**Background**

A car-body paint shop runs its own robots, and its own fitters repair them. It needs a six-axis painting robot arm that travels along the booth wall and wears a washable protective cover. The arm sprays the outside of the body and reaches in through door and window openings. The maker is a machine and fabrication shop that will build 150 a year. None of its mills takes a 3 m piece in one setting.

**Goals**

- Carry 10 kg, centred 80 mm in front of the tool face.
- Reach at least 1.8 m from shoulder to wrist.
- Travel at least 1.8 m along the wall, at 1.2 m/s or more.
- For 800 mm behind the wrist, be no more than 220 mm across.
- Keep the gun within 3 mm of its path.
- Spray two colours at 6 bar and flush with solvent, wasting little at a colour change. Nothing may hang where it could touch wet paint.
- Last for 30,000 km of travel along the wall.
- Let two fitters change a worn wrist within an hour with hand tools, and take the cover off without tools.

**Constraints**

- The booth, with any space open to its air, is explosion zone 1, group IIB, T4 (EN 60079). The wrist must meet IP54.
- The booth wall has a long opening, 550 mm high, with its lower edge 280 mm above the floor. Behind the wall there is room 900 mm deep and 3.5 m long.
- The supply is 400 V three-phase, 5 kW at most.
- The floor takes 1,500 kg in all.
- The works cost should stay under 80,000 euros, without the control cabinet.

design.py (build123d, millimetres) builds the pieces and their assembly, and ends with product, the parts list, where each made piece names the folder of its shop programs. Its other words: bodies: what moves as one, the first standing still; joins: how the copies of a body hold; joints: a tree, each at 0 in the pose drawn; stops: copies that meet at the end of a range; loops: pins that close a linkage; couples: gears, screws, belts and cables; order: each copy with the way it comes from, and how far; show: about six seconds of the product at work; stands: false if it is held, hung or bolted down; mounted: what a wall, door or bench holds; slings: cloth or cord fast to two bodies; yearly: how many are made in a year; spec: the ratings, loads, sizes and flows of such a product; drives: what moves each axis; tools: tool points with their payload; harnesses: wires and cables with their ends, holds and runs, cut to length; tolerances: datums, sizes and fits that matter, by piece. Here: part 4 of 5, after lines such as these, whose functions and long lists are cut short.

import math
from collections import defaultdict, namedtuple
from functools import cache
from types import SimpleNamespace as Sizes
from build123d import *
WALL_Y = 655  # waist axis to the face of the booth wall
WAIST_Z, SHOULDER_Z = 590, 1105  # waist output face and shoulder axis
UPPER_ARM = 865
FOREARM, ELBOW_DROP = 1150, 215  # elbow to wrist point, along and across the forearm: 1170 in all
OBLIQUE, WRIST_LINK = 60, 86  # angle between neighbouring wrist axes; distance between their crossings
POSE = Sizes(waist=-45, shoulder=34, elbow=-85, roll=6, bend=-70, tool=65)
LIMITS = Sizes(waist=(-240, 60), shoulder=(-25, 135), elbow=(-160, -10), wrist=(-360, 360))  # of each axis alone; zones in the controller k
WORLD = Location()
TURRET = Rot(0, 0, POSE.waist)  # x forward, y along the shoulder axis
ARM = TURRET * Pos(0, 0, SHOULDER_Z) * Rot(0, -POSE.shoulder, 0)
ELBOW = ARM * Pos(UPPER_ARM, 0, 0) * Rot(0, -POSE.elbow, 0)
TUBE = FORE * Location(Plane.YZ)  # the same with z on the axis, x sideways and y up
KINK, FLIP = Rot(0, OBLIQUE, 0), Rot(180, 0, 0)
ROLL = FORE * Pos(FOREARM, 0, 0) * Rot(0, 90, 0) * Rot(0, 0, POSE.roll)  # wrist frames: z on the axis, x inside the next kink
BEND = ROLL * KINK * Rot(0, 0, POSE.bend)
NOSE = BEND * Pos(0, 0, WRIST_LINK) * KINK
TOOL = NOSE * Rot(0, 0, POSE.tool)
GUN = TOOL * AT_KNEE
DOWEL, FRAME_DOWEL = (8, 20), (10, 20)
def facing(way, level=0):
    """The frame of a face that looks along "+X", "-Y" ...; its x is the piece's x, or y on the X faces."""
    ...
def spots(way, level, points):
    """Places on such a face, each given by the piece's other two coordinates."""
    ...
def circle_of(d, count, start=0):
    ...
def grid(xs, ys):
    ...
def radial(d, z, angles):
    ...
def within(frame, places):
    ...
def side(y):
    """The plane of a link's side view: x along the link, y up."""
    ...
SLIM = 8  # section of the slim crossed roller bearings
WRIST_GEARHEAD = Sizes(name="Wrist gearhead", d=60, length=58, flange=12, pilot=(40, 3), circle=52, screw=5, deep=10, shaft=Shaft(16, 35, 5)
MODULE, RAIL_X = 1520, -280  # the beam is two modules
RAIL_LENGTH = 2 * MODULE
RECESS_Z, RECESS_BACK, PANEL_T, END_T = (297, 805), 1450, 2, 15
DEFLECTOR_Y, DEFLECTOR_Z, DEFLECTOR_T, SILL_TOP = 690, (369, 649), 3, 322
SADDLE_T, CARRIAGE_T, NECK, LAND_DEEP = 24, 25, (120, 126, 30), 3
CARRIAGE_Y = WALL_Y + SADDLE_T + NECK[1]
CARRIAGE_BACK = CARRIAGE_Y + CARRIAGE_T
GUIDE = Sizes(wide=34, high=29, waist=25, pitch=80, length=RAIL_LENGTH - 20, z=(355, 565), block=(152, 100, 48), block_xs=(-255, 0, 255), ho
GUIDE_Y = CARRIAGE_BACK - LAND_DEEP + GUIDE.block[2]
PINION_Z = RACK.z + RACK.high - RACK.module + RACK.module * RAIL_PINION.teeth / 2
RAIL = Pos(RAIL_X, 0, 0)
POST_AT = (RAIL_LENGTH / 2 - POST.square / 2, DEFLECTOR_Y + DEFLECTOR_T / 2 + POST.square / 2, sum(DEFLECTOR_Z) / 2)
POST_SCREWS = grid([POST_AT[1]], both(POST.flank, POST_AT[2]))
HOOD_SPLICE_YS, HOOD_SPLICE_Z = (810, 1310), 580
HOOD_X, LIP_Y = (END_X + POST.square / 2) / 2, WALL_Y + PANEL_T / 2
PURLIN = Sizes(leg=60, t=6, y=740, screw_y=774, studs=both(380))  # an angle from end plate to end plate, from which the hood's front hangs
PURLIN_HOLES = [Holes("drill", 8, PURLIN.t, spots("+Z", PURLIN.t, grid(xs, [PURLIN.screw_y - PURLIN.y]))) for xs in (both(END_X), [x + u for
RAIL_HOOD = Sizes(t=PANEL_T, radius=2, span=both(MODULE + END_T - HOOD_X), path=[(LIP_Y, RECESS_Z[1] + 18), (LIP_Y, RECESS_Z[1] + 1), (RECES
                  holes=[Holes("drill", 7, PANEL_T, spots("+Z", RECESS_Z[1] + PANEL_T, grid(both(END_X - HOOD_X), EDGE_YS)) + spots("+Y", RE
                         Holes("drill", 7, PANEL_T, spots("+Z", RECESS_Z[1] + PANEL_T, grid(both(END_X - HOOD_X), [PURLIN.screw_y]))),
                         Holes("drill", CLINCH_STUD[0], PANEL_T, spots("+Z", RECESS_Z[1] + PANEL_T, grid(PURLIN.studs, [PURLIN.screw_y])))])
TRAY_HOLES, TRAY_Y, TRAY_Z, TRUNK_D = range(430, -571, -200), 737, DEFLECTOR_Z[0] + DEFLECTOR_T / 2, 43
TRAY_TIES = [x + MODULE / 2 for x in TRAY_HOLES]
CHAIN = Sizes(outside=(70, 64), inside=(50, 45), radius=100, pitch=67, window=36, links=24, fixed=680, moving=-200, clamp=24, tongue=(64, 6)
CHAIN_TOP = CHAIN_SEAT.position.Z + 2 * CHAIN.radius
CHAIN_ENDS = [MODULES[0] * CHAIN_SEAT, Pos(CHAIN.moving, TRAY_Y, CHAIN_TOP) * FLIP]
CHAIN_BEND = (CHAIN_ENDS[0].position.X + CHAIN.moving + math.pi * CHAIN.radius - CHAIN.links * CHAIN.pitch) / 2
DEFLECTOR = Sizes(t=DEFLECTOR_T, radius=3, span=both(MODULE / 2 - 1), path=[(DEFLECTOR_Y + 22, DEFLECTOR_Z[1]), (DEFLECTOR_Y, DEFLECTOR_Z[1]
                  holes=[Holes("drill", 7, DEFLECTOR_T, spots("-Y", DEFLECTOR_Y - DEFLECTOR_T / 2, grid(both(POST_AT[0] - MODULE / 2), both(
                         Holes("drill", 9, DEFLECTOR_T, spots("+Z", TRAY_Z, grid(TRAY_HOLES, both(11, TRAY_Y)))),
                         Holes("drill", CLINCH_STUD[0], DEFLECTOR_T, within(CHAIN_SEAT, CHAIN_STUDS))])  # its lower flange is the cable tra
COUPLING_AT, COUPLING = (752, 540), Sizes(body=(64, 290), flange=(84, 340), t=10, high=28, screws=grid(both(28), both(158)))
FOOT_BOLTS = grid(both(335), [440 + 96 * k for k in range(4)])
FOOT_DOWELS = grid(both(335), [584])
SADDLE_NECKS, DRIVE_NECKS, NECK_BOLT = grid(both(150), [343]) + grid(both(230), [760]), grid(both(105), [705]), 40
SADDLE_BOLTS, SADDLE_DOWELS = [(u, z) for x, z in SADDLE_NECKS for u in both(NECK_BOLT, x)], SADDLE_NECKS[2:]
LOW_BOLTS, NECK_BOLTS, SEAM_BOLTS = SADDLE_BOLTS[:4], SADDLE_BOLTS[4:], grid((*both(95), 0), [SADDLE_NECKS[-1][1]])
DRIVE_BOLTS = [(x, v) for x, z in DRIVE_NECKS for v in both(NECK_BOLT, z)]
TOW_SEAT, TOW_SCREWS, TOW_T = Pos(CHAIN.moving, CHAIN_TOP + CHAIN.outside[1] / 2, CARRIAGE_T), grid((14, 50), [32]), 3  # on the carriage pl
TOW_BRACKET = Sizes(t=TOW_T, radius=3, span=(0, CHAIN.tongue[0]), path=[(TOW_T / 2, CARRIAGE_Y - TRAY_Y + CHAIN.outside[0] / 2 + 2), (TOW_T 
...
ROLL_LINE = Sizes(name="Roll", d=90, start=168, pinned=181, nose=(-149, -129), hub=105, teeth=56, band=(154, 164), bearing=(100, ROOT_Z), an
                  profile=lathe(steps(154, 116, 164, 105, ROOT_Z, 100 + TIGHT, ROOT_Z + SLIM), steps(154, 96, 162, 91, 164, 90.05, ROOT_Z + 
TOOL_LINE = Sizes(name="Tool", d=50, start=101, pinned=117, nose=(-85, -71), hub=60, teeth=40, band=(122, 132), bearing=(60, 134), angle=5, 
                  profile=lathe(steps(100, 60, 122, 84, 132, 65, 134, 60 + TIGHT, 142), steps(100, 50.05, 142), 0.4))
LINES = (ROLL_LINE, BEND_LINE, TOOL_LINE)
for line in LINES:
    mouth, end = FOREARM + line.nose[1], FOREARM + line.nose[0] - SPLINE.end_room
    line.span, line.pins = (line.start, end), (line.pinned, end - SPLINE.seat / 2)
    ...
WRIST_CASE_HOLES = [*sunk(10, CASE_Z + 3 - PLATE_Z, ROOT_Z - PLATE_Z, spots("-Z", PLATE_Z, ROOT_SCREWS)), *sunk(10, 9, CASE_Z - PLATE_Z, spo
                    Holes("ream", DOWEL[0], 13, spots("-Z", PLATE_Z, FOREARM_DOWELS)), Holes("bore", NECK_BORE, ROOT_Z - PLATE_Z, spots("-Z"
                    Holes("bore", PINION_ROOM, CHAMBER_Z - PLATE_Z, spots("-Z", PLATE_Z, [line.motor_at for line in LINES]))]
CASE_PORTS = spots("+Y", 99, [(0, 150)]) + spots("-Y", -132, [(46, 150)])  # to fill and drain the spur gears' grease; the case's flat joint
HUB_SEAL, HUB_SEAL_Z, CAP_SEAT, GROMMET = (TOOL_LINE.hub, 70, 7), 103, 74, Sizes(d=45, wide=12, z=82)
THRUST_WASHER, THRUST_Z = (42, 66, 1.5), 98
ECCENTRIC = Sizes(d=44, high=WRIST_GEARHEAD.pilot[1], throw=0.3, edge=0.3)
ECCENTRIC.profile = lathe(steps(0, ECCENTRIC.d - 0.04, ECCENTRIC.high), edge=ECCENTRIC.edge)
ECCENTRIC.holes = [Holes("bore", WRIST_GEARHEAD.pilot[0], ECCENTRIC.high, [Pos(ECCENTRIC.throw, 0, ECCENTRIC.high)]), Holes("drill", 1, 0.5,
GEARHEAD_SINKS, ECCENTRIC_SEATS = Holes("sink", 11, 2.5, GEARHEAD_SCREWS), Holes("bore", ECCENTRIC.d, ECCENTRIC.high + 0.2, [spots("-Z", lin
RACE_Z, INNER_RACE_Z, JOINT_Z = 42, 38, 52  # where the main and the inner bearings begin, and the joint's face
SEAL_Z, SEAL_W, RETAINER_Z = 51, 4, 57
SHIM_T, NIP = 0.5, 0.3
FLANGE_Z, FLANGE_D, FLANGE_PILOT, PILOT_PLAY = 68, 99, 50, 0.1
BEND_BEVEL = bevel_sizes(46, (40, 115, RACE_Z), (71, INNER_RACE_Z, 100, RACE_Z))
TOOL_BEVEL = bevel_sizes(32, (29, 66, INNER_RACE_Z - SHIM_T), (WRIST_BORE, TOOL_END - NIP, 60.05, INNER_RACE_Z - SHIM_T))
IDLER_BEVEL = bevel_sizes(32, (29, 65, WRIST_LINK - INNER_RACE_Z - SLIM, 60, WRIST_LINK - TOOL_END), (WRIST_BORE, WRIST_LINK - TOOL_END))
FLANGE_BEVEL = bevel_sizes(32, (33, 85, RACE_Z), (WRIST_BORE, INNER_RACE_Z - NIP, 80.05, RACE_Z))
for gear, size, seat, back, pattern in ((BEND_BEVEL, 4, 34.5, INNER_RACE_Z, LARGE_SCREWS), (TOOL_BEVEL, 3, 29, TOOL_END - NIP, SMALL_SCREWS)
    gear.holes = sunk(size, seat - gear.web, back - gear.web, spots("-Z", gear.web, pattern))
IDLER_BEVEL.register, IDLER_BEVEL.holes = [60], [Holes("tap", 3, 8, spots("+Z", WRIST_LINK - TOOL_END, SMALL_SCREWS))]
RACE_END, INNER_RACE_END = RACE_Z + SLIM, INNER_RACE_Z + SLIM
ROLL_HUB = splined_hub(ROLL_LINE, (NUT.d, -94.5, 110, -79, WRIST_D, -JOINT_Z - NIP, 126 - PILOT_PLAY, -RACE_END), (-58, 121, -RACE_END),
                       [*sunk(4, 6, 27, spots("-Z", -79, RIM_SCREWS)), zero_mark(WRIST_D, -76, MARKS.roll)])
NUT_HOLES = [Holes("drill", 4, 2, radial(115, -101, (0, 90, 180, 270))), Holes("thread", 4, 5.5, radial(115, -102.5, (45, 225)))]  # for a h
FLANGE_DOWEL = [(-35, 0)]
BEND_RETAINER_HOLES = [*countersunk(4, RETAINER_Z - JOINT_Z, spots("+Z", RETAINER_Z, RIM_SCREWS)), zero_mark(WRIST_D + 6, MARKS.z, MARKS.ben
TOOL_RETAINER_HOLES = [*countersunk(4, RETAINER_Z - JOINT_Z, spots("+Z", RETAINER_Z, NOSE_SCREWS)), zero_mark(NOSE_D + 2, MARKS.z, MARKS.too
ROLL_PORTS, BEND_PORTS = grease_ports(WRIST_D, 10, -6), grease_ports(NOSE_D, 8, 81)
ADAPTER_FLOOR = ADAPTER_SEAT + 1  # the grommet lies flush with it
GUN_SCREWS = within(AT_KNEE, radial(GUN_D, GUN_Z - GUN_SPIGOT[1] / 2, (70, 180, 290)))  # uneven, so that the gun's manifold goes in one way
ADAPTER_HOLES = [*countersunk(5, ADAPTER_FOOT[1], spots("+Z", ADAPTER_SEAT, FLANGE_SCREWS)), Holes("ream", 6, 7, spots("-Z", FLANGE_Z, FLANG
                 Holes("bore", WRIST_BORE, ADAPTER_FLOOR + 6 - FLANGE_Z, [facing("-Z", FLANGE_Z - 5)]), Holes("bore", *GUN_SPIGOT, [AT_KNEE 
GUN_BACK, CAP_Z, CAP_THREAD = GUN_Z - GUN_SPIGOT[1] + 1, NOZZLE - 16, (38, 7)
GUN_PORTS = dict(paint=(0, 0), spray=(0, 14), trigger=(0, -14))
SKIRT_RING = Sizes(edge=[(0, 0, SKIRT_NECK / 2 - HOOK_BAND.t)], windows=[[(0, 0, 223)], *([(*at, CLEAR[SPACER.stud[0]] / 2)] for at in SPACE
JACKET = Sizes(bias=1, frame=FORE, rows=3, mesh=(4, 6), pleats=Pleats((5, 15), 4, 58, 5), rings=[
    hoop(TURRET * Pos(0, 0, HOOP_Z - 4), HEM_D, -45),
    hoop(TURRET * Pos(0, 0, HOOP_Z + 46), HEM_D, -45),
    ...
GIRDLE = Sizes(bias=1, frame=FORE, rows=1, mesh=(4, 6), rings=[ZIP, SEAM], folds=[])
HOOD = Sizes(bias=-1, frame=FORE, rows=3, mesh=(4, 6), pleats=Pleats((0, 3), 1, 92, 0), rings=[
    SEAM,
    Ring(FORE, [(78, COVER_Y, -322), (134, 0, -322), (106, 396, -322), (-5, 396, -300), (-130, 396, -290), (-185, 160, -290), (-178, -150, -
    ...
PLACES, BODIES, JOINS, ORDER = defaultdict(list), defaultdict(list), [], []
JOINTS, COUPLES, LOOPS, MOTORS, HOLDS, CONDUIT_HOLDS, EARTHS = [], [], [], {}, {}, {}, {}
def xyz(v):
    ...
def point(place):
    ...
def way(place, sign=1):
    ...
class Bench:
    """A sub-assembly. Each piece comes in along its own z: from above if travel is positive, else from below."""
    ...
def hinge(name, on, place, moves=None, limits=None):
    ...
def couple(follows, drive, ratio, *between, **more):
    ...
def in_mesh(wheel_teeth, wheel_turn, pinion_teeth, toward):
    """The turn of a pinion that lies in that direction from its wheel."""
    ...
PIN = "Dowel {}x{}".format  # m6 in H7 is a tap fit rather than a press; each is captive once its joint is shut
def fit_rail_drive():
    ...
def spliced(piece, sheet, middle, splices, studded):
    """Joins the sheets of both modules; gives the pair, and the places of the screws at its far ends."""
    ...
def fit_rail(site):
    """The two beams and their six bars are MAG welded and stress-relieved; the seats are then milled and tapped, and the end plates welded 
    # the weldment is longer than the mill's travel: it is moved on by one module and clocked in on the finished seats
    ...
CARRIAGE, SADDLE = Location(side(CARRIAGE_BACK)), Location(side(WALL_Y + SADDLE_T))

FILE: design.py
def fit_carriage(site):
    site.body, back, saddle = "carriage", CARRIAGE, SADDLE
    ends = PLACES["Supply plate"] + PLACES["End plate"]
    frame = Bench("carriage frame", "carriage")
    carriage = frame.put("Carriage plate", back)
    necks = frame.put_all("Saddle neck", spots("-Y", CARRIAGE_Y, SADDLE_NECKS), 30, weld=carriage)
    drive_necks = frame.put_all("Drive neck", [p * Rot(0, 0, 90) for p in spots("+Y", CARRIAGE_BACK, DRIVE_NECKS)], 30, weld=carriage)
    for name, unit, seat in (("Lubricator", LUBRICATOR, Pos(LUBRICATOR.at)), ("Rack brush", BRUSH, Pos(BRUSH.at)), ("Grease distributor", DISTRIBUTOR, Pos(*DISTRIBUTOR.at, CARRIAGE_T) * FLIP)):
        frame.put(name, back * seat, -45)
        frame.screws(6, 35, within(back * seat, spots("+Z", CARRIAGE_T, unit.screws)))
    frame.clamp("plate", back * PLATE_CLAMP.places[0])
    site.mount(frame, back, 60)
    site.steps[-1] = {"put": site.steps[-1]["put"], "path": [[0, -45, 0], [0, 0, 600]]}
    site.screws(10, 40, within(back, CARRIAGE_HOLES[0].places))
    site.steps[-1] = {"put": site.steps[-1]["put"], "path": [[0, -60, 0], [0, 0, 60], [0, -200, 0]]}
    site.put_all("Rail buffer", within(back, BUFFER_SEATS), 30)
    tow = Bench("tow bracket", "carriage")
    tow.studs(TOW_BRACKET, back * TOW_SEAT, tow.put("Tow bracket", back * TOW_SEAT))
    tow.chain_end("carriage", CHAIN_ENDS[1])
    site.mount(tow, back, 60)
    site.screws(6, 16, within(back * TOW_SEAT, TOW_BRACKET.holes[0].places), kind="Button")
    site.mount(fit_rail_drive(), back, -240)
    site.screws(12, 45, spots("+Y", BRIDGE_Y + BRIDGE_T, DRIVE_BOLTS))
    for place, into in zip(spots("+Y", BRIDGE_Y, DRIVE_NECKS), drive_necks):
        site.dowels(FRAME_DOWEL, [place], into)
    for x, end, out in ((POST_AT[0], ends[0] * Pos(0, 0, END_T), "+Z"), (-POST_AT[0], ends[1], "-Z")):
        site.put("Panel post", RAIL * Pos(x, *POST_AT[1:]), 30, "rail")
        site.screws(6, 25, within(end, spots(out, 0, POST_SCREWS)), body="rail")
    pair, screws = spliced("Deflector", DEFLECTOR, MODULE / 2, spots("+Y", DEFLECTOR_Y + DEFLECTOR_T / 2, [(0, POST_AT[2])]), 1)
    pair.chain_end("chain", CHAIN_ENDS[0])
    site.mount(pair, saddle, 160)
    site.screws(6, 16, screws, kind="Button", body="rail")
    site.dress("Energy chain", WORLD, "rail", "opened")
    for place, into in zip(spots("-Y", WALL_Y + SADDLE_T, SADDLE_DOWELS), necks[2:]):
        site.dowels(FRAME_DOWEL, [place], into)
    wall = Bench("saddle", "carriage")
    plate_copy = wall.put("Saddle", saddle)
    wall.put("Cable bulkhead", saddle * Pos(BULKHEAD.at), -60)
    wall.put("Hose bulkhead", saddle * Pos(HOSE_BULKHEAD.at), -60)
    wall.screws(6, 35, within(saddle, SADDLE_HOLES[2].places))
    site.mount(wall, saddle, 120)
    site.screws(12, 45, spots("-Y", WALL_Y, LOW_BOLTS))
    site.dowels(FRAME_DOWEL, spots("-Y", WALL_Y, FOOT_DOWELS), plate_copy)
    base = site.copy("Base", WORLD)
    site.step([base], saddle, 60)
    for d, length, bolts in ((12, 70, NECK_BOLTS), (12, 45, SEAM_BOLTS), (16, 45, FOOT_BOLTS)):
        site.screws(d, length, spots("-Y", FOOT_Y, bolts))
    site.clamp("base", Pos(*BASE_CLAMP, BASE_TOP - HUB_WALL) * FLIP * Rot(0, 0, 90), (BASE_CLAMP[1], 0, 0), (0, 0, 160))
    site.earth("base", Pos(*BASE_EARTH, BASE_TOP - HUB_WALL) * FLIP * Rot(0, 0, -90), (-BASE_EARTH[1], 0, 0), (0, 0, 160))
    fit_stop_post(site, MAIN_DRIVE, WAIST_POST, base)
    site.put_all("Ring spacer", spots("+Z", BASE_TOP, SPACER.at), 20)
    site.put("Skirt ring", Pos(0, 0, SKIRT_RING.z), 20)
    site.screws(SPACER.stud[0], 25, spots("+Z", SKIRT_RING.z + HOOP_T, SPACER.at), kind="Button")


def fit_stop_post(bench, v, place, link):
    bench.dowels(v.dog.dowel, post_holes(v, place, 0)[1].places, link)
    bench.step([bench.copy(f"{v.name} stop post", place)], place * facing("+Y"), 60)
    bench.screws(*v.post.screw, within(place, v.post.holes[0].places))


def fit_stop_dogs(bench, v, frame, case, *padded):
    """padded gives, for each dog, the turns of the ends that meet the post."""
    for seat, turns in zip(within(frame, v.dog.seats), padded):
        bench.dowels(v.dog.dowel, [seat], case)
        dog = bench.put(f"{v.name} stop dog", seat, 30)
        bench.screws(*v.dog.screw, within(seat, v.dog.holes[0].places))
        bench.put_all("Stop pad", [seat * Rot(0, 0, turn) * Pos(v.dog.toe, 0, v.dog.deep) * Rot(0, 90 + v.dog.flare, 0) * Pos(STOP.pad[0] / 2, 0) for turn in turns], 20, glue=dog)


def fit_drive(housing, name, axis, v, seat, driven, sense):
    """Builds a drive module and bolts it to its housing; sense is how the carrier turns in the case as the axis turns forward."""
    m, wheel_body, rotor_body = v.motor, f"{axis} wheel", f"{axis} rotor"
    face, turn = seat * Pos(v.centres, 0, -v.depth), in_mesh(v.teeth[1], 0, v.teeth[0], 0)
    motor = Bench(f"{axis} motor", housing.body)
    motor.motor(axis, m, face, turn)
    pinion = motor.pinion(f"{v.name} pinion", v.pinion, seat * Pos(v.centres, 0, v.band[0] - 1) * Rot(0, 0, turn), 50, rotor_body)
    reducer = Bench(f"{axis} reducer", wheel_body)
    parts = reducer.unit(f"{v.name} reducer", seat, 0, case=housing.body, carrier=(driven, CARRIER_TURN[axis]), input=wheel_body)
    wheel = reducer.put(f"{v.name} centre wheel", seat, -30)
    reducer.seated(*v.wheel_screws[2:], seat, v.wheel.holes[1])
    module = Bench(f"{axis} drive", housing.body)
    case = module.put(f"{v.name} gear case", seat)
    module.seal(seat, *v.o_rings[0])
    module.put(f"{v.name} cable tube", seat, 90)
    module.screws(3, 8, within(seat, v.tube_holes[0].places), kind="Sunk")
    module.mount(motor, seat, -60)
    module.motor_screws(m, face)
    module.seal(seat, *v.o_rings[1])
    module.mount(reducer, seat, 150)
    module.screws(8, 10, within(seat, v.side_holes[1].places), -1, kind="Set")  # grease plugs
    module.put("Lip seal {}x{}x{}".format(v.tube, *v.seal), seat * Pos(0, 0, v.face - v.seal[1]), 20, driven, press=parts.carrier)
    module.dowels(DOWEL, within(seat * Rot(0, 0, CARRIER_TURN[axis]), spots("+Z", v.face, v.output_dowel)), parts.carrier, driven)
    housing.dowels(DOWEL, within(seat, spots("+Z", -v.depth, v.dowel_spots)), name)
    housing.mount(module, seat, m.length + 10)
    housing.screws(*v.bolts[2:], within(seat, spots("+Z", v.flange, v.bolt_spots)))
    hinge(wheel_body, housing.body, seat)
    hinge(rotor_body, housing.body, face)
    couple(wheel_body, axis, -sense * v.ratio, parts.input, parts.carrier, unit=True)
    couple(rotor_body, wheel_body, -v.teeth[1] / v.teeth[0], pinion, wheel)
    return case


def carrier_screws(bench, v, seat, body):
    bench.screws(*v.output[2:], within(seat, spots("+Z", v.face + HUB_WALL - REGISTER - SPOT_FACE, circle_of(*v.output[:2]))), body=body)


def fit_turret(site):
    bench, waist, shoulder = Bench("turret", "turret"), TURRET * WAIST_SEAT, TURRET * SHOULDER_SEAT
    hinge("waist", "carriage", Pos(0, 0, WAIST_Z + 40), "turret", LIMITS.waist)
    turret = bench.put("Turret", TURRET)
    bore = bench.clamp("turret", TURRET * spots("-Y", TURRET_FAR - TURRET_WALL, [TURRET_CLAMP])[0] * Rot(0, 0, 90), (0, 0, 220))
    bench.swivel("turret", WIDE_CONDUIT, bore, (0, 0, -30), (0, 220, 0))
    bench.earth("turret", TURRET * spots("-Y", TURRET_FAR - TURRET_WALL, [TURRET_EARTH])[0], (0, 0, 220))
    waist_case = fit_drive(bench, turret, "waist", MAIN_DRIVE, waist, "carriage", 1)
    shoulder_case = fit_drive(bench, turret, "shoulder", MAIN_DRIVE, shoulder, "upper arm", -1)
    bench.put("Cover hoop", TURRET * Pos(0, 0, HOOP_Z), -170)
    bench.screws(6, 25, within(TURRET, spots("-Z", HOOP_Z, HOOP_SCREWS)))
    fit_stop_dogs(bench, MAIN_DRIVE, waist, waist_case, (0, 180))
    fit_stop_dogs(bench, MAIN_DRIVE, shoulder, shoulder_case, [0], [180])
    site.mount(bench, WORLD, 140)
    carrier_screws(site, MAIN_DRIVE, waist * Rot(0, 0, CARRIER_TURN["waist"]), "carriage")


def fit_units(bench, units, frame, through):
    for name, (unit, place) in units.items():
        bench.put(name, frame * place, 20)
    bench.screws(6, 16, within(frame, unit_screws(units, through)), kind="Button")


def fit_upper_arm(site):
    bench, shoulder = Bench("upper arm", "upper arm"), TURRET * SHOULDER_SEAT
    hinge("shoulder", "turret", shoulder * FLIP, "upper arm", LIMITS.shoulder)
    arm = bench.put("Upper arm", ARM)
    for name, (x, z) in zip(("arm", "arm_end"), ARM_CLAMPS):
        bore = bench.clamp(name, ARM * Pos(x, 0, z) * facing("+Y", ARM_NEAR + ARM_SHAPE.near_wall) * Rot(0, 0, 180), (x - CABINET_X, 0, 0), (0, 0, 130))
    bench.swivel("arm_end", SLIM_CONDUIT, bore, (0, 0, 190), (0, 130, 0))
    bench.earth("arm", ARM * spots("+Y", ARM_NEAR + ARM_SHAPE.near_wall, [ARM_EARTH])[0] * Rot(0, 0, 180), (0, 0, 130))
    for v, seat in ARM_POSTS:
        fit_stop_post(bench, v, ARM * seat, arm)
    cabinet = ARM * CABINET_SEAT
    bench.put("Cabinet gland", cabinet * Pos(CABINET_PORT), 30, press=arm)
    bench.put("Paint cabinet", cabinet)
    bench.screws(8, 16, within(cabinet, spots("+Z", CABINET.t, CABINET_SCREWS)))
    fit_units(bench, PAINT_UNITS, cabinet, CABINET.t)
    for x, z in CABINET_POSTS:
        bench.step([bench.copy("Panel post", cabinet * Pos(x, 0, z) * Rot(90, 0, 90))], cabinet * facing("+X"), x)
    bench.screws(6, 16, within(cabinet, PAINT_CABINET.holes[2].places), kind="Button")
    bench.put("Cabinet top", cabinet, CABINET.deep)
    bench.screws(8, 16, within(cabinet, CABINET_TOP.holes[1].places))
    bench.screws(6, 16, within(cabinet, CABINET_TOP.holes[0].places), kind="Button")
    site.mount(bench, shoulder, 60)
    carrier_screws(site, MAIN_DRIVE, shoulder * Rot(0, 0, CARRIER_TURN["shoulder"]), "upper arm")


def fit_elbow(site):
    bench, seat = Bench("elbow", "forearm"), ELBOW * ELBOW_SEAT
    hinge("elbow", "upper arm", seat * FLIP, "forearm", LIMITS.elbow)
    housing = bench.put("Elbow housing", ELBOW)
    bench.clamp("elbow", ELBOW * spots("-X", ELBOW_FRONT - ELBOW_WALLS.front, [ELBOW_CLAMP])[0] * Rot(0, 0, 180), (200, 0, 40))
    bench.earth("elbow", ELBOW * spots("-X", ELBOW_FRONT - ELBOW_WALLS.front, [ELBOW_EARTH])[0], (0, 0, 30), (-100, 0, 0))
    case = fit_drive(bench, housing, "elbow", ELBOW_DRIVE, seat, "upper arm", 1)
    fit_stop_dogs(bench, ELBOW_DRIVE, seat, case, [0], [180])
    site.mount(bench, seat, -60)
    carrier_screws(site, ELBOW_DRIVE, seat * Rot(0, 0, CARRIER_TURN["elbow"]), "upper arm")


# Each drive line is turned so that the bevel gears mesh; its frame has z = 0 at the elbow.
LINE_TURN = dict(Roll=0, Bend=POSE.bend + 180 / BEND_BEVEL.teeth, Tool=POSE.bend + POSE.tool)
BEND_SHAFT, TOOL_SHAFT = (ROLL * Rot(0, 0, LINE_TURN[name]) for name in ("Bend", "Tool"))
IDLER = BEND * Rot(0, 0, POSE.tool + 180 / IDLER_BEVEL.teeth)
WHEEL_BODIES = ("roll body", "bend wheel", "tool wheel")
CARRIER_TURN = dict(waist=POSE.waist + 180, shoulder=-POSE.shoulder, elbow=POSE.elbow - 90)
MOTOR_TURN = dict(travel=-90, waist=180, shoulder=180, elbow=90, roll=180, bend=180, tool=90)  # sets the way the sockets face
SUPPLY = RAIL * facing("+X", RAIL_LENGTH / 2 + END_T) * Pos(*COUPLING_AT)


def line_frame(line):
    return ROLL * Rot(0, 0, LINE_TURN[line.name]) * Pos(0, 0, -FOREARM)


def pin_tube(bench, line, z, hub, body=None):
    places = within(line_frame(line), cross_pins(line.d - 2 * DRIVE_WALL, line.d, z).places)
    bench.put_all("Spring pin", places, 14, body, press=hub)
    return places[0]


def fit_line(line, outer, body):
    """A drive line on the bench; outer is the body that carries its rear bearing."""
    bench, frame, (bore, z) = Bench(f"{line.name.lower()} line", body), line_frame(line), line.bearing
    shaft = body if line is ROLL_LINE else f"{line.name.lower()} tube"
    wheel = bench.put(f"{line.name} wheel", frame)
    JOINS.append([bench.unit(f"Bearing {bore}", TUBE * Pos(0, 0, z), 20, inner=body, outer=outer).inner, wheel, "press"])
    tube = bench.put(f"{line.name} tube", frame, 60, shaft)
    pin = pin_tube(bench, line, line.pins[0], wheel)
    pin_tube(bench, line, line.pins[1], bench.put(f"{line.name} spline socket", frame, 40, shaft, glue=tube), shaft)
    if line is ROLL_LINE:
        JOINS.append([wheel, tube, "glue"])
    else:  # the inner wheels turn with all the wrist axes before theirs
        hinge(body, "forearm", TUBE * Pos(0, 0, z + SLIM / 2))
        LOOPS.append({"between": [body, shaft], "at": point(pin * Pos(0, 0, DRIVE_WALL / 2)), "axis": way(pin)})  # compound and six pins fix the wheel on its tube
    return bench


def fit_bevel(bench, piece, g, size, place, body):
    name = bench.put(piece, place, -30, body)
    bench.seated(size, 12, place, g.holes[1], body=body)
    return name


def fit_retainer(bench, name, bore, place, travel, outer, member):
    """Slides the seal's sleeve, a retainer with its seal, and then the joint's bearing, onto the inner member."""
    bench.put("Small seal sleeve" if name == "Tool" else "Large seal sleeve", place, -travel, glue=member)
    sealed = Bench(f"{name.lower()} seal", outer)
    holder = sealed.put(f"{name} retainer", place)
    sealed.put(f"Lip seal {bore + 5}x{bore + 11}x{SEAL_W}", place * Pos(0, 0, SEAL_Z), -10, press=holder)
    bench.mount(sealed, place, -travel)
    return bench.unit(f"Bearing {bore}", place * Pos(0, 0, RACE_Z), -travel, inner=bench.body, outer=outer)


def fit_liner(bench, place):
    """The liner lies in the bores of two bevel gears, and keeps the hoses off their teeth."""
    bench.steps.append({"put": [bench.copy("Hose liner", place)], "path": [xyz(place.z_axis.direction * 22), xyz((place * KINK).z_axis.direction * 100)]})


def fit_wrist():
    head = Bench("tool head", "tool")
    fit_retainer(head, "Tool", 80, NOSE, 30, "bend body", head.put("Tool flange", TOOL))
    flange_gear = fit_bevel(head, "Flange bevel gear", FLANGE_BEVEL, 3, TOOL, "tool")

    hand = Bench("wrist nose", "bend body")
    body = hand.put("Bend body", BEND)
    JOINS.append([fit_retainer(hand, "Bend", 110, ROLL * KINK, 30, "roll body", body).inner, body, "press"])
    hand.screws(5, 6, within(BEND, BEND_PORTS.places), -1, "Set")
    hand.put("Race shim", BEND * Pos(0, 0, INNER_RACE_END), -20)
    hand.unit("Bearing 60", BEND * Pos(0, 0, INNER_RACE_Z), -20, inner="idler", outer="bend body")
    bend_gear = fit_bevel(hand, "Bend bevel gear", BEND_BEVEL, 4, BEND, "bend body")
    idler = hand.copy("Idler bevel gear", IDLER * Pos(0, 0, WRIST_LINK) * FLIP, "idler")
    hand.steps.append({"put": [idler], "path": [xyz(BEND.z_axis.direction * 21), xyz(BEND.x_axis.direction * 3), xyz(NOSE.z_axis.direction * 130)]})
    hand.put("Gear shim", IDLER * Pos(0, 0, INNER_RACE_Z - SHIM_T), -20, "idler")
    idler_rear = fit_bevel(hand, "Tool bevel gear", TOOL_BEVEL, 3, IDLER, "idler")
    fit_liner(hand, BEND * Pos(0, 0, WRIST_LINK))
    hand.put("Small shim", NOSE * Pos(0, 0, RACE_Z - SHIM_T), 20)
    hand.mount(head, NOSE, 40)
    hand.screws(4, 12, within(NOSE, TOOL_RETAINER_HOLES[0].places), kind="Sunk")

    inner = Bench("tool shaft", "tool tube")
    inner.put("Tool hub", TOOL_SHAFT)
    inner.unit("Bearing 60", ROLL * Pos(0, 0, -INNER_RACE_END), 20, inner="tool tube", outer="bend tube")
    shafts = Bench("bend shaft", "bend tube")
    hub = shafts.put("Bend hub", BEND_SHAFT)
    JOINS.append([shafts.unit("Bearing 110", ROLL * Pos(0, 0, -RACE_END), 20, inner="bend tube", outer="roll body").inner, hub, "press"])
    shafts.put("Race shim", BEND_SHAFT * FLIP * Pos(0, 0, INNER_RACE_END), -20)
    shafts.mount(inner, ROLL, 60)
    bend_driver = fit_bevel(shafts, "Bend bevel gear", BEND_BEVEL, 4, BEND_SHAFT * FLIP, "bend tube")
    shafts.put("Gear shim", TOOL_SHAFT * Pos(0, 0, -INNER_RACE_Z), 20, "tool tube")
    tool_driver = fit_bevel(shafts, "Tool bevel gear", TOOL_BEVEL, 3, TOOL_SHAFT * FLIP, "tool tube")

    wrist = Bench("wrist", "roll body")
    wrist.put("Roll body", ROLL)
    wrist.screws(5, 6, within(ROLL, ROLL_PORTS.places), -1, "Set")
    wrist.put("Large shim", ROLL * Pos(0, 0, -RACE_Z), -20)
    wrist.mount(shafts, ROLL, -40)
    hub = wrist.put("Roll hub", ROLL, -60)
    wrist.seated(4, 30, ROLL, ROLL_HUB.holes[1])
    fit_retainer(wrist, "Roll", 110, TUBE * Pos(0, 0, FRONT_Z - RACE_END), 80, "forearm", hub)
    wrist.put("Ring nut", ROLL, -60)
    wrist.screws(4, 5, within(ROLL, NUT_HOLES[1].places), kind="Set")
    fit_liner(wrist, ROLL)
    wrist.put("Large shim", ROLL * KINK * Pos(0, 0, RACE_Z - SHIM_T), 20)
    wrist.mount(hand, BEND, 40)
    wrist.screws(4, 12, within(ROLL * KINK, BEND_RETAINER_HOLES[0].places), kind="Sunk")

    hinge("roll", "forearm", TUBE * Pos(0, 0, FRONT_Z - SLIM / 2), "roll body", LIMITS.wrist)
    hinge("bend", "roll body", BEND * Pos(0, 0, RACE_Z + SLIM / 2), "bend body", LIMITS.wrist)
    hinge("tool", "bend body", TOOL * Pos(0, 0, RACE_Z + SLIM / 2), "tool", LIMITS.wrist)
    hinge("bend tube", "roll body", ROLL * Pos(0, 0, -RACE_Z))
    hinge("idler", "bend body", BEND * Pos(0, 0, RACE_Z))
    hinge("tool tube", "bend tube", ROLL * Pos(0, 0, -RACE_Z))
    couple("bend tube", "bend", 1, bend_driver, bend_gear)
    couple("idler", "tool", 1, idler, flange_gear)
    couple("tool tube", "idler", 1, tool_driver, idler_rear)
    return wrist


def fit_wrist_drives():
    bench, rear = Bench("wrist drives", "forearm"), TUBE * Pos(0, 0, ELBOW_FRONT)
    motor_plate = bench.put("Motor plate", rear)
    cap = bench.put("Seal cap", TUBE, -20, glue=motor_plate)
    bench.put("Thrust washer", TUBE * Pos(0, 0, THRUST_Z), 50, glue=cap)
    bench.put("Lip seal {}x{}x{}".format(*HUB_SEAL), TUBE * Pos(0, 0, HUB_SEAL_Z), 30, press=cap)
    bench.put("Conduit grommet", TUBE * Pos(0, 0, GROMMET.z), -20, press=cap)
    for line, shaft in zip(LINES, ("roll", *WHEEL_BODIES[1:])):
        eccentric = Pos(line.motor_at) * Rot(0, 0, line.angle + 90)
        x, y, _ = (eccentric * Pos(ECCENTRIC.throw, 0)).position
        axis, face = line.name.lower(), rear * Pos(x, y, line.rise)
        turn = in_mesh(line.teeth, POSE.roll + LINE_TURN[line.name] - 90, WRIST_PINION.teeth, math.degrees(math.atan2(y, x)))
        bench.put("Eccentric ring", rear * eccentric * Pos(0, 0, line.rise + ECCENTRIC.high) * FLIP, 30, glue=motor_plate)
        bench.gearhead(axis, WRIST_GEARHEAD, face, turn)
        bench.screws(5, 12, within(face, spots("+Z", PLATE_Z - ELBOW_FRONT, circle_of(WRIST_GEARHEAD.circle, 4, 45))), -GEARHEAD_SINKS.depth, "Button")
        seat = TUBE * Pos(x, y) * Rot(0, 0, turn)
        place, travel = (Pos(0, 0, line.band[0]), 60) if line is not TOOL_LINE else (Pos(0, 0, line.band[1]) * FLIP, -60)
        pinion = bench.pinion("Wrist pinion", WRIST_PINION, seat * place, travel, f"{axis} pinion")
        bench.gearhead_motor(axis, WRIST_GEARHEAD, face)
        couple(f"{axis} pinion", shaft, -line.teeth / WRIST_PINION.teeth, pinion, f"{line.name} wheel-1")
    return bench


def fit_forearm(site):
    bench, wrist = Bench("forearm", "forearm"), fit_wrist()
    tube = bench.put("Forearm tube", TUBE)
    bench.put("Root collar", TUBE, -40, weld=tube)
    bench.put("Front collar", TUBE, 40, weld=tube)
    bench.screws(8, 12, within(TUBE, PORT))
    for line, outer, body in zip(LINES, ("forearm", *WHEEL_BODIES), WHEEL_BODIES):
        bench.mount(fit_line(line, outer, body), TUBE, -FOREARM)
    case = bench.put("Wrist gear case", TUBE, -100)
    bench.seated(10, 35, TUBE, WRIST_CASE_HOLES[1])
    bench.screws(8, 10, within(TUBE, CASE_PORTS), -1, "Set")
    bench.put_all(PIN(DOWEL[0], 30), within(TUBE, spots("+Z", ELBOW_FRONT - 10, FOREARM_DOWELS)), -20, press=case)
    bench.mount(fit_wrist_drives(), TUBE, -70)
    site.mount(bench, TUBE, 200)
    site.seated(10, 70, TUBE, WRIST_CASE_HOLES[3], body="forearm")
    site.mount(wrist, TUBE, 100)
    site.seated(4, 20, TUBE, FRONT_HOLES[1], body="forearm")
    site.one_by_one()


def fit_adapter(site):
    site.body = "tool"
    site.put(PIN(6, 12), TOOL * Pos(*FLANGE_DOWEL[0], FLANGE_Z - 6), 20, press="Tool flange-1")
    adapter = Bench("adapter", "tool")
    adapter.put("Conduit grommet", TOOL * Pos(0, 0, ADAPTER_FLOOR - GROMMET.wide), -30, press=adapter.put("Gun adapter", TOOL))
    site.mount(adapter, TOOL, 20)
    site.screws(5, 25, within(TOOL, ADAPTER_HOLES[0].places), kind="Sunk")
    site.one_by_one()

def fit_gun(site):
    site.body = "tool"
    site.step([site.copy(part, GUN) for part in ("Gun manifold", "Gun nut", "Spray gun", "Air cap")], GUN, 30)
    site.screws(4, 12, within(TOOL, GUN_SCREWS), kind="Sunk")


PURGE_PLATE = Location(BASE_LIDS["service"][1]) * Pos(0, 0, GASKET_SET)


def fit_lids(site):
    purge, board = Bench("purge unit", "carriage"), PURGE_PLATE * BOARD_SEAT
    purge.put("Purge plate", PURGE_PLATE)
    fit_units(purge, PURGE_UNITS, PURGE_PLATE, LID_T)
    purge.put_all("Standoff", within(board, spots("+Z", -BOARD.standoff, BOARD.holes)), 10)
    purge.put("Encoder board", board, 20)
    purge.screws(3, 6, within(board, spots("+Z", BOARD.t, BOARD.holes)))
    for name, key, fitted in (("Base", "service", purge), ("Base", "top", None), ("Hub", "nose", None)):
        site.lid(name, BASE_LIDS[key][0], Location(BASE_LIDS[key][1]), "carriage", fitted)
    site.lid("Turret", TURRET_LID, TURRET * Location(TURRET_LID_PLANE), "turret")
    for name, (lid, plane) in zip(("Hub", "Arm", "Arm"), ARM_LIDS):
        site.lid(name, lid, ARM * Location(plane), "upper arm")
    face = ELBOW * Location(side(ELBOW_NEAR))
    vented = Bench("vented lid", "forearm")
    vented.put("Elbow lid", face * Pos(0, 0, GASKET_SET))
    vented.put("Relief vent", face * Pos(*VENT_AT, LID_STACK), 20)
    vented.put("Vent nut", face * Pos(*VENT_AT, GASKET_SET) * FLIP, 20)
    site.lid("Elbow", ELBOW_LID, face, "forearm", vented)
    for turn in (0, 180):
        face = ARM * CABINET_SEAT * Rot(0, 0, turn) * facing("+X", CABINET.half)
        site.put("Cabinet lid", face, 20, "upper arm")
        site.screws(6, 16, within(face, spots("+Z", CABINET.lid_t, CABINET_LID.screws)), kind="Button", body="upper arm")
    site.body, purlin = "rail", RAIL * Pos(0, PURLIN.y, RECESS_Z[1] + PANEL_T)
    pair, screws = spliced("Rail hood", RAIL_HOOD, HOOD_X, spots("-Z", RECESS_Z[1], grid([0], HOOD_SPLICE_YS)) + spots("-Y", RECESS_BACK, [(0, HOOD_SPLICE_Z)]), 2)
    pair.put("Hood purlin", purlin, 20)
    pair.put_all("Lock nut", within(purlin, PURLIN_HOLES[1].places), 12)
    site.mount(pair, RAIL, 540)
    site.screws(6, 16, screws, kind="Button")
    site.screws(6, 20, within(purlin, PURLIN_HOLES[0].places), kind="Button")


def fit_cover(site):
    # the sleeves are pulled on, not tied, and come apart for washing where they are called sewn: zips join them, and hook and loop holds them to pads and band
    pad = site.put("Cover pad", Location(BASE_LIDS["top"][1]) * Pos(0, 0, LID_STACK), 20, "carriage", glue="Base lid-1")
    band = site.dress("Neck band", Pos(0, 0, SKIRT_RING.z), "carriage", "wound", glue="Skirt ring-1")
    JOINS.append([site.dress("Cover skirt", WORLD, "carriage", sew=pad), band, "sew"])
    pad = site.put("Cover pad", ARM * CABINET_SEAT * Pos(0, -90, CABINET.deep + CABINET.t), 20, "upper arm", glue="Cabinet top-1")
    girdle = site.dress("Cover girdle", GIRDLE.frame, "upper arm", sew=pad)
    site.dress("Cover jacket", JACKET.frame, "turret", sew=site.dress("Hem band", TURRET * Pos(0, 0, HOOP_Z), "turret", "wound", glue="Cover hoop-1"))
    JOINS.append(["Cover jacket-1", girdle, "sew"])
    hood = site.dress("Cover hood", HOOD.frame, "forearm", sew=girdle)
    cuff = site.dress("Cuff", TUBE, "forearm", "wound", glue="Root collar-1")
    JOINS.append([cuff, hood, "glue"])
    site.dress("Collar tape", TUBE, "forearm", "wound", glue="Front collar-1")
    site.dress("Wrist wrap", ROLL, "roll body", "wound", glue="Roll hub-1")


def copies(places, shape):
    return [place * shape for place in places]


SITE = Bench("robot", "rail")
for fit in (fit_rail, fit_carriage, fit_turret, fit_upper_arm, fit_elbow, fit_forearm, fit_adapter, fit_lids, fit_gun, fit_cover):
    fit(SITE)
ORDER += SITE.steps

# ---------------------------------------------------------------- harness and hoses
# All supplies come from the control cabinet through the supply coupling. Its two-channel stop circuit cuts the drives and drops the brakes.
#   400 V, three phases: a servo drive for each motor (8.1 A rail, waist and shoulder, 3.3 A elbow, 1 A wrist), by a screened cable along the rail and single cores in the arm;
#     they pass supply coupling and cable bulkhead on the 500 V contacts of an EEE insert, and end in motor plugs of 600 V
#   24 V, 5 A: a brake output for each motor, by two more cores
#   24 V, 4 A: the gear pump, the colour changer and the valve block, by a screened cable each with a plug pair in the upper arm; pump speed and paint pressure are 4 to 20 mA loops on pairs of their own
#   5 V (set to 5.2 for the trunk's drop), 0.7 A: the seven encoders, by the signal trunk, the encoder board and a screened cable each; they count turns by gears, so nothing in the housings is live without the purge
#   8 V, intrinsically safe: three NAMUR switches, each to a barrier that finds shorts and breaks, by screened blue cables and plugs of their own
#   earth: a core to each motor and to the pump, and a wire to a stud on beam, base, turret, upper arm and elbow housing
#   screens: those of the motor cables go to earth at both ends, by the inserts' earth contacts; each other drain has a pin of its own, and is earthed at the barriers only if blue, else at the cabinet and the board
# Power comes on once the vent at the elbow has sensed 300 l/min for 3 minutes, seven times the housings' 130 l. It goes off if the base or the elbow falls under 50 Pa.
# No plug lies in the booth's air, and no liquid in the pressurised rooms: the hoses slide loose in two conduits, which are open only outside them.
# Harness and hoses are laid untwisted at mid-range. The waist then twists them, so the arm has only single cores and cables to 6.5 mm; the conduits turn in their swivels instead.
AXES = ("travel", *vars(POSE))
POWER = dict(travel=(1.5, 8.1, 0.9), waist=(1.5, 8.1, 0.9), shoulder=(1.5, 8.1, 0.9), elbow=(0.75, 3.3, 0.6), roll=(0.5, 1, 0.3), bend=(0.5, 1, 0.3), tool=(0.5, 1, 0.3))  # mm2, motor A, brake A
RAIL_MM2 = {axis: 2.5 if size > 1 else size for axis, (size, *_) in POWER.items()}  # along the rail all motors share one bundle, so the large ones take thicker cores
BOARD_PLUGS = dict(zip((*AXES, "trunk"), [*grid((-39, -13, 13, 39), [32]), *grid((-39, -13, 13), [10]), (-13, -14)]))
CABINET_FRAME, BONDED = ARM * CABINET_SEAT, ("base", "turret", "arm", "elbow")


def end_at(on, by, place, **more):
    return {"on": on, "by": by, "at": point(place), "out": way(place), "row": xyz(place.x_axis.direction), **more}


def inline_end(by, place, mates):
    return {"by": by, "at": point(place), "out": way(place), "row": xyz(place.x_axis.direction), "mates": mates, "body": "upper arm"}


def earth_end(name):
    stud, place = EARTHS[name]
    return end_at(stud, "ring M6", place)


def unit_end(name, port, by="fitting"):
    frame, (unit, place) = (CABINET_FRAME, PAINT_UNITS[name]) if name in PAINT_UNITS else (PURGE_PLATE, PURGE_UNITS[name])
    return end_at(f"{name}-1", by, frame * place * Pos(*unit.ports[port], unit.body[2] + PORT_BOSS * (by != "mould")))


def hold(frame, at, along, **how):
    return {**how, "at": point(frame * Pos(at)), "along": way(frame * facing(along))}


def led(frame, *points):
    return [point(frame * Pos(p)) for p in points]


def tied(*via):
    return {"via": list(via), "cover": "ties"}


def braided(*via):
    return {"via": list(via), "cover": "braid"}


def ducted(conduit, *via):
    return {"via": list(via), "cover": f"conduit {conduit.bore}"}


def hose(material, d, start, end):
    return {"kind": f"{material} hose", "d": d, "from": start, "to": end}


PINS = defaultdict(int)


def next_pin(end):
    PINS[end] += 1
    return str(PINS[end])


def cable(kind, start, end, cores):
    """Each core (net, colour, amps) takes the next free pin of both ends."""
    return {"kind": kind, "from": start, "to": end, "cores": [[net, next_pin(start), next_pin(end), *rest] for net, *rest in cores]}


def drain(net):
    return net, "clear", 0


def power_cores(axis):
    k, (_, amps, brake) = AXES.index(axis) + 1, POWER[axis]
    return [(f"U{k}", "black", amps), (f"V{k}", "brown", amps), (f"W{k}", "grey", amps), ("PE", "green-yellow", 0), (f"BRAKE{k}", "white", brake), ("0V", "blue", brake)]


def encoder_cores(axis):
    k = AXES.index(axis) + 1
    return [("+5V", "red", 0.1), ("GND", "blue", 0.1), (f"A{k}", "green", 0.02), (f"B{k}", "yellow", 0.02), drain("SHIELD")]


def switch_cores(*names):
    return [*((f"{name}_{pole}", colour, 0.01) for name in names for pole, colour in (("A", "brown"), ("B", "blue"))), drain("BARRIER_SHIELD")]


def pick(holds, *names):
    return {name: holds[name] for name in names}


def gland_way(name):
    return hold(CABINET_FRAME * Pos(CABINET_PORT), (*PORT_WAYS[name][1], -ARM_SHAPE.near_wall / 2), "+Z", by="Cabinet gland-1")


def single_hose(name, after, start, end, material, d, *via):
    return {"name": name, "after": after, "ends": {"from": start, "to": end}, "runs": [["from", *via, "to"]], "cables": [hose(material, d, "from", "to")]}


LINE_NUMBERS, ARM_AXES = range(1, len(AXES) + 1), AXES[1:]
TRUNK_CORES = [("+5V_IN", "red 0.5 mm2", 0.7), *((f"A{k}", "green", 0.02) for k in LINE_NUMBERS), drain("SHIELD"), ("GND", "blue 0.5 mm2", 0.7), *((f"B{k}", "yellow", 0.02) for k in LINE_NUMBERS)]
# Each electric unit of the paint cabinet has a moulded lead through the split gland, and its own kind of plug under the upper arm's middle lid.
# beside: where the pair lies across the arm; free: the lengths from the clamp to the pair, on to the gland, and on to the unit
Lead = namedtuple("Lead", "unit port plug beside free kind cores")
LEADS = dict(pump=Lead("Gear pump", "motor", "M17 6", -22, (79, 107, 440), "6x0.34 screened robot cable",
                       [("+24V", "brown 0.5 mm2", 2.5), ("0V", "blue 0.5 mm2", 2.5), ("PE", "green-yellow 0.5 mm2", 0), ("PUMP_SPEED", "black 0.14 mm2", 0.02), ("PUMP_RETURN", "white 0.14 mm2", 0.02), drain("SHIELD")]),
             changer=Lead("Colour changer", "valves", "M12 5", -64, (106, 117, 275), "5x0.14 screened robot cable",
                          [("COLOUR_A", "brown", 0.2), ("COLOUR_B", "white", 0.2), ("0V", "blue", 0.4), ("SOLVENT", "black", 0.2), drain("SHIELD")]),
             block=Lead("Valve block", "valves", "M12 8", -45, (96, 107, 230), "6x0.14 screened robot cable",
                        [("DUMP", "grey", 0.2), ("TRIGGER", "pink", 0.2), ("0V", "violet", 0.4), ("PAINT_BAR", "green", 0.02), ("PAINT_RETURN", "yellow", 0.02), drain("SHIELD")]))
LEAD_PLUGS = {name: ARM * Pos(413, ARM_FAR - 30, lead.beside) * facing("-X") for name, lead in LEADS.items()}
ENCODER_CABLE, TRUNK_CABLE = "5x0.14 screened robot cable", "18x0.25 screened robot cable"
CABLE_WALL, HOSE_WALL = SADDLE * Pos(BULKHEAD.at), SADDLE * Pos(HOSE_BULKHEAD.at)

TRAY = [f"tray {k}" for k in range(len(TRAY_TIES))]
RAIL_HARNESS = {
    "name": "Rail", "after": "@saddle",
    "ends": {"inlet": end_at("Supply coupling-1", "mould", SUPPLY * Pos(*COUPLING_SOCKETS["signal"], -END_T) * FLIP),
             **{f"{name} in": end_at("Supply coupling-1", "fitting", SUPPLY * Pos(*at, -END_T) * FLIP) for name, at in COUPLING_PORTS.items()},
             **{name: end_at(copy, "mould" if name == "cables" else "fitting", frame * spots("-X", -u.flange[0] / 2, [at])[0])
                for copy, frame, u in (("Cable bulkhead-1", CABLE_WALL, BULKHEAD), ("Hose bulkhead-1", HOSE_WALL, HOSE_BULKHEAD)) for name, at in u.entries.items()},
             **{f"travel {name}": end_at(MOTORS["travel"].case, "mould", gland) for name, gland in zip(("power", "encoder"), MOTORS["travel"].sockets)},
             "encoder out": end_at("Cable bulkhead-1", "mould", CABLE_WALL * spots("-Z", -BULKHEAD.deep, [(70, 0)])[0])},
    "holds": {**pick(HOLDS, "chain", "carriage", "plate", "bridge"), **{name: hold(RAIL, (x, TRAY_Y, TRAY_Z + TRUNK_D / 2 + 2), "-X", tie="Deflector-2") for name, x in zip(TRAY, TRAY_TIES)},
              "motor fork": hold(WORLD, (175, 1270, PINION_Z), "+Y", body="carriage")},
    "runs": [tied("inlet", 385, TRAY[0]), *([f"{name} in", 365 if name == "purge" else 355, TRAY[0]] for name in COUPLING_PORTS),
             *(tied(a, x - following, b) for a, b, x, following in zip(TRAY, TRAY[1:], TRAY_TIES, TRAY_TIES[1:])), tied(TRAY[-1], 260, "chain"),
             {"via": ["chain", CHAIN.links * CHAIN.pitch + CHAIN.clamp, *([CHAIN_BEND + x, TRAY_Y, CHAIN_TOP - CHAIN.radius + z] for x, z in polar(2 * CHAIN.radius, (270, 180, 90))), "carriage"], "chain": True},
             tied("carriage", 225, "cables"), ["carriage", 245, "purge"],
             *(["carriage", length, *led(WORLD, (-140, TRAY_Y, 640), (-122, TRAY_Y - 6, 678)), name] for name, length in zip(HOSES, (195, 205, 202, 212, 216, 235))),
             ["carriage", 340, *led(WORLD, (-90, TRAY_Y + 10, 645), (0, 782, 680)), "plate"], ["plate", 265, *led(WORLD, (175, 830, 692)), "bridge"], ["encoder out", 235, "bridge"],
             tied("bridge", 300, "motor fork"), *(["motor fork", 165, f"travel {name}"] for name in ("power", "encoder"))],
    "cables": [*(cable(f"6x{RAIL_MM2[axis]} screened robot cable", "inlet", "travel power" if axis == "travel" else "cables", [*power_cores(axis), drain("PE")]) for axis in AXES),
               cable(TRUNK_CABLE, "inlet", "cables", TRUNK_CORES), cable(ENCODER_CABLE, "encoder out", "travel encoder", encoder_cores("travel")),
               *(cable(lead.kind, "inlet", "cables", lead.cores) for lead in LEADS.values()),
               cable("7x0.14 screened blue robot cable", "inlet", "cables", switch_cores("BASE_AIR", "ELBOW_AIR", "FLOW")),
               *(hose(*kind, f"{name} in", name) for name, kind in HOSES.items()), hose("PU", 12, "purge in", "purge")],
    "wires": [["PE", f"inlet.{next_pin('inlet')}", f"cables.{next_pin('cables')}", "4 mm2 green-yellow flex"]]}

SOCKETS = {name: CABLE_WALL * Pos(*at, SADDLE_T) for name, at in BULKHEAD.sockets.items()}
ARM_HARNESS = {
    "name": "Arm", "after": "@purge unit",
    "ends": {"power": end_at("Cable bulkhead-1", f"heavy-duty {INSERT_NAME}", SOCKETS["power"], amps=POWER_INSERT.amps, mm2=POWER_INSERT.mm2),
             "signal": end_at("Cable bulkhead-1", "D-sub 25", SOCKETS["signal"] * Rot(0, 0, 90)),
             "guard": end_at("Cable bulkhead-1", "M12 8", SOCKETS["guard"]), "switch": unit_end("Pressure switch", "contact", "M8 3"),
             "vent": end_at("Relief vent-1", "M8 5", PLACES["Relief vent"][0] * Pos(VENT.socket) * FLIP),
             **{f"{name} board": {"board": "Encoder board-1", "ref": f"J{k}", "keyed": "numbered sleeves"} for k, name in enumerate(BOARD_PLUGS, 1)},
             **{name: inline_end(lead.plug, LEAD_PLUGS[name], f"{lead.unit} lead.{name} plug") for name, lead in LEADS.items()},
             **{f"{name} earth": earth_end(name) for name in BONDED},
             **{f"{axis} {name}": end_at(MOTORS[axis].case, plug, socket, keyed="numbered sleeves") for axis in ARM_AXES
                for name, plug, socket in zip(("power", "encoder"), ("Mega-Fit 2x3" if POWER[axis][0] > 1 else "Mini-Fit 2x3", "Micro-Fit 2x3"), MOTORS[axis].sockets)}},
    "holds": {**pick(HOLDS, "base", "turret", "arm", "arm_end", "elbow"),
              "base fork": hold(WORLD, (100, 470, 670), "-Y", body="carriage"), "board": hold(WORLD, (-55, 474, 540), "-Z")},
    "runs": [braided("power", 140, "base fork"), ["guard", 170, "base fork"], ["guard", 335, "switch"], braided("base fork", 345, *led(WORLD, (70, 310, 515)), "base"),
             tied("signal", 270, "board"), tied("base", 385, *led(WORLD, (40, 330, 540), (-20, 420, 610)), "board"),
             *(["board", 115, f"{name} board"] for name in AXES), ["board", 100, "trunk board"],
             braided("base", 720, *led(WORLD, (40, 85, 470), (19, 10, 520), (15, -4, WAIST_Z), (14, -7, TURRET_FLOOR)), "turret"),
             ["base", 262, *led(WORLD, (20, 300, 515), (-40, 285, 555)), "base earth"], ["turret", 185, *led(TURRET, (-20, 20, 1085)), "turret earth"], ["arm", 180, "arm earth"], ["elbow", 130, *led(ELBOW, (35, 15, -15)), "elbow earth"],
             *(tied("turret", 420, *led(TURRET, (-20, -25, 1100), (-100, -75, 1090), (-110, -115, 1000)), f"waist {name}") for name in ("power", "encoder")),
             *(tied("turret", 380, *led(TURRET, (5, -55, 1150), (50, -90, 1235)), f"shoulder {name}") for name in ("power", "encoder")),
             braided("turret", 610, *led(TURRET, (15, TURRET_FAR, SHOULDER_Z - 3), (13, ARM_NEAR, SHOULDER_Z - 8)), *led(ARM, (95, 330, -14)), "arm"), braided("arm", 375, "arm_end"),
             *(["arm", lead.free[0], name] for name, lead in LEADS.items()),
             braided("arm_end", 450, *led(ARM, (UPPER_ARM - 70, 330, -12), (UPPER_ARM - 4, ARM_NEAR, -11), (UPPER_ARM - 10, ELBOW_FAR, -5)), "elbow"), ["elbow", 190, "vent"],
             *(tied("elbow", length, *led(ELBOW, *points), f"{axis} {name}") for name in ("power", "encoder")
               for axis, (length, *points) in dict(elbow=(170, (5, -15, 25)), roll=(190, (-15, -25, 30)), bend=(205, (-15, -5, 40)), tool=(320, (-15, -5, 30), (-55, -10, 170))).items())],
    "cables": [*(cable(ENCODER_CABLE, f"{axis} board", "signal" if axis == "travel" else f"{axis} encoder", encoder_cores(axis)) for axis in AXES),
               cable(TRUNK_CABLE, "signal", "trunk board", TRUNK_CORES), *(cable(lead.kind, "power", name, lead.cores) for name, lead in LEADS.items()),
               cable("3x0.14 screened blue robot cable", "guard", "switch", switch_cores("BASE_AIR")), cable("5x0.14 screened blue robot cable", "guard", "vent", switch_cores("ELBOW_AIR", "FLOW"))],
    "wires": [*([net, f"power.{next_pin('power')}", f"{axis} power.{pin}", f"{POWER[axis][0]} mm2 {colour} flex 600 V", amps] for axis in ARM_AXES for pin, (net, colour, amps) in enumerate(power_cores(axis), 1)),
              *(["PE", f"power.{next_pin('power')}", f"{name} earth.1", "2.5 mm2 green-yellow flex"] for name in BONDED)]}

UNIT_LEADS = [{"name": f"{lead.unit} lead", "after": "@purge unit",
               "ends": {f"{name} plug": inline_end(lead.plug, LEAD_PLUGS[name] * FLIP, f"Arm.{name}"), f"{name} unit": unit_end(lead.unit, lead.port, "mould")},
               "holds": {"gland": gland_way(name)}, "runs": [[f"{name} plug", lead.free[1], "gland", lead.free[2], f"{name} unit"]],
               "cables": [cable(lead.kind, f"{name} plug", f"{name} unit", lead.cores)]} for name, lead in LEADS.items()]

SUPPLY_HOSES = {
    "name": "Paint supply", "after": "@upper arm",
    "ends": {"saddle": end_at("Hose bulkhead-1", "fitting", HOSE_WALL * Pos(0, 0, HOSE_BULKHEAD.nose[1])),
             **{name: unit_end("Colour changer" if name in COLOUR_CHANGER.ports else "Valve block", name) for name in HOSES}},
    "holds": {**pick(CONDUIT_HOLDS, "base", "turret", "arm"), "gland": gland_way("supply")},
    "runs": [ducted(WIDE_CONDUIT, "saddle", 515, *led(WORLD, (-10, 470, 665), (30, 310, 520)), "base"),
             ducted(WIDE_CONDUIT, "base", 700, *led(WORLD, (6, 90, 470), (-13, 16, 520), (-15, 4, WAIST_Z), (-13, 7, TURRET_FLOOR)), "turret"),
             ducted(WIDE_CONDUIT, "turret", 670, *led(TURRET, (-14, TURRET_FAR, SHOULDER_Z + 3), (-12, ARM_NEAR, SHOULDER_Z + 8)), *led(ARM, (85, 335, 15)), "arm"),
             ducted(WIDE_CONDUIT, "arm", 248, *led(CABINET_FRAME, (-25, 75, -82)), "gland"), *(["gland", length, name] for name, length in zip(HOSES, (285, 310, 340, 185, 180, 210)))],
    "cables": [hose(*kind, "saddle", name) for name, kind in HOSES.items()]}

GUN_HOSES = {
    "name": "Gun hoses", "after": "@adapter",
    "ends": {**{f"{name} in": unit_end("Valve block", name) for name in GUN_PORTS}, **{name: end_at("Gun manifold-1", "fitting", GUN * Pos(*at, GUN_BACK) * FLIP) for name, at in GUN_PORTS.items()}},
    "holds": {**pick(CONDUIT_HOLDS, "arm_end", "elbow"), "gland": gland_way("gun"), "cap": hold(TUBE, (0, 0, GROMMET.z + GROMMET.wide / 2), "+Z", by="Conduit grommet-1"),
              "gun": hold(TOOL, (0, 0, FLANGE_Z + 55), "+Z", body="tool")},  # the conduit's end turns and slides in the adapter's grommet
    "runs": [*([f"{name} in", length, "gland"] for name, length in zip(GUN_PORTS, (225, 240, 215))), ducted(SLIM_CONDUIT, "gland", 220, *led(CABINET_FRAME, (-12, -65, -68)), "arm_end"),
             ducted(SLIM_CONDUIT, "arm_end", 435, *led(ARM, (UPPER_ARM - 66, 332, 11), (UPPER_ARM + 4, ARM_NEAR, 11), (UPPER_ARM + 11, ELBOW_FAR, 5)), "elbow"),
             ducted(SLIM_CONDUIT, "elbow", 335, *led(ELBOW, (-5, -5, 60), (-20, -2, 150), (20, 0, 208)), "cap"),
             ducted(SLIM_CONDUIT, "cap", 1260, *led(ROLL, (0, 0, -60)), *led(BEND, (0, 0, WRIST_LINK / 2)), *led(TOOL, (0, 0, FLANGE_Z)), "gun"), *(["gun", 106, name] for name in GUN_PORTS)],
    "cables": [hose(*kind, f"{name} in", name) for name, kind in zip(GUN_PORTS, (HOSES["colour_a"], HOSES["air"], HOSES["pilot"]))]}


OUTLET_Y = CARRIAGE_Y - DISTRIBUTOR.body[2] + 6


def distributor_port(hand, z):
    place = spots("+X" if hand > 0 else "-X", hand * DISTRIBUTOR.body[0] / 2, [(OUTLET_Y, DISTRIBUTOR.at[1] + z)])[0]
    return end_at("Grease distributor-1", "fitting", place, after="@carriage frame")


def stub_port(name, unit):
    return end_at(f"{name}-1", "fitting", CARRIAGE * Pos(unit.at) * radial(GREASE_STUB[0], GREASE_STUB[1] - 6, [-90])[0])


GREASE_HOSE = ("high-pressure PA", 4)
GREASE_WAYS = [(-1, -9, 220), (1, -27, 145), (1, -9, 220), (-1, 9, 220), (1, 27, 145), (1, 9, 220)]  # for each block: the side and height of its outlet, and the length of its line
BRUSH_OUTLET = end_at("Grease distributor-1", "fitting", Pos(0, OUTLET_Y, DISTRIBUTOR.at[1] + DISTRIBUTOR.body[1] / 2))
GREASE_LINES = [single_hose("Grease feed", "@carriage frame", stub_port("Lubricator", LUBRICATOR), distributor_port(-1, 27), *GREASE_HOSE, 385),
                single_hose("Brush line", "@carriage frame", BRUSH_OUTLET, stub_port("Rack brush", BRUSH), *GREASE_HOSE, 330)]
for k, ((z, x), (hand, outlet, length)) in enumerate(zip(grid(GUIDE.z, GUIDE.block_xs), GREASE_WAYS), 1):
    port = Pos(x + (-hand if x else hand) * GUIDE.port[0], GUIDE_Y - GUIDE.port[2], z) * (FLIP if z > DISTRIBUTOR.at[1] else WORLD) * Pos(0, 0, GUIDE.port[1])  # in the flank of an end cap
    GREASE_LINES.append(single_hose(f"Grease line {k}", "Profile rail-2", distributor_port(hand, outlet), end_at(f"Rail block-{k}", "fitting", port), *GREASE_HOSE, length,
                                    [hand * (130 if x else 85), CARRIAGE_Y + 10, DISTRIBUTOR.at[1] + outlet]))
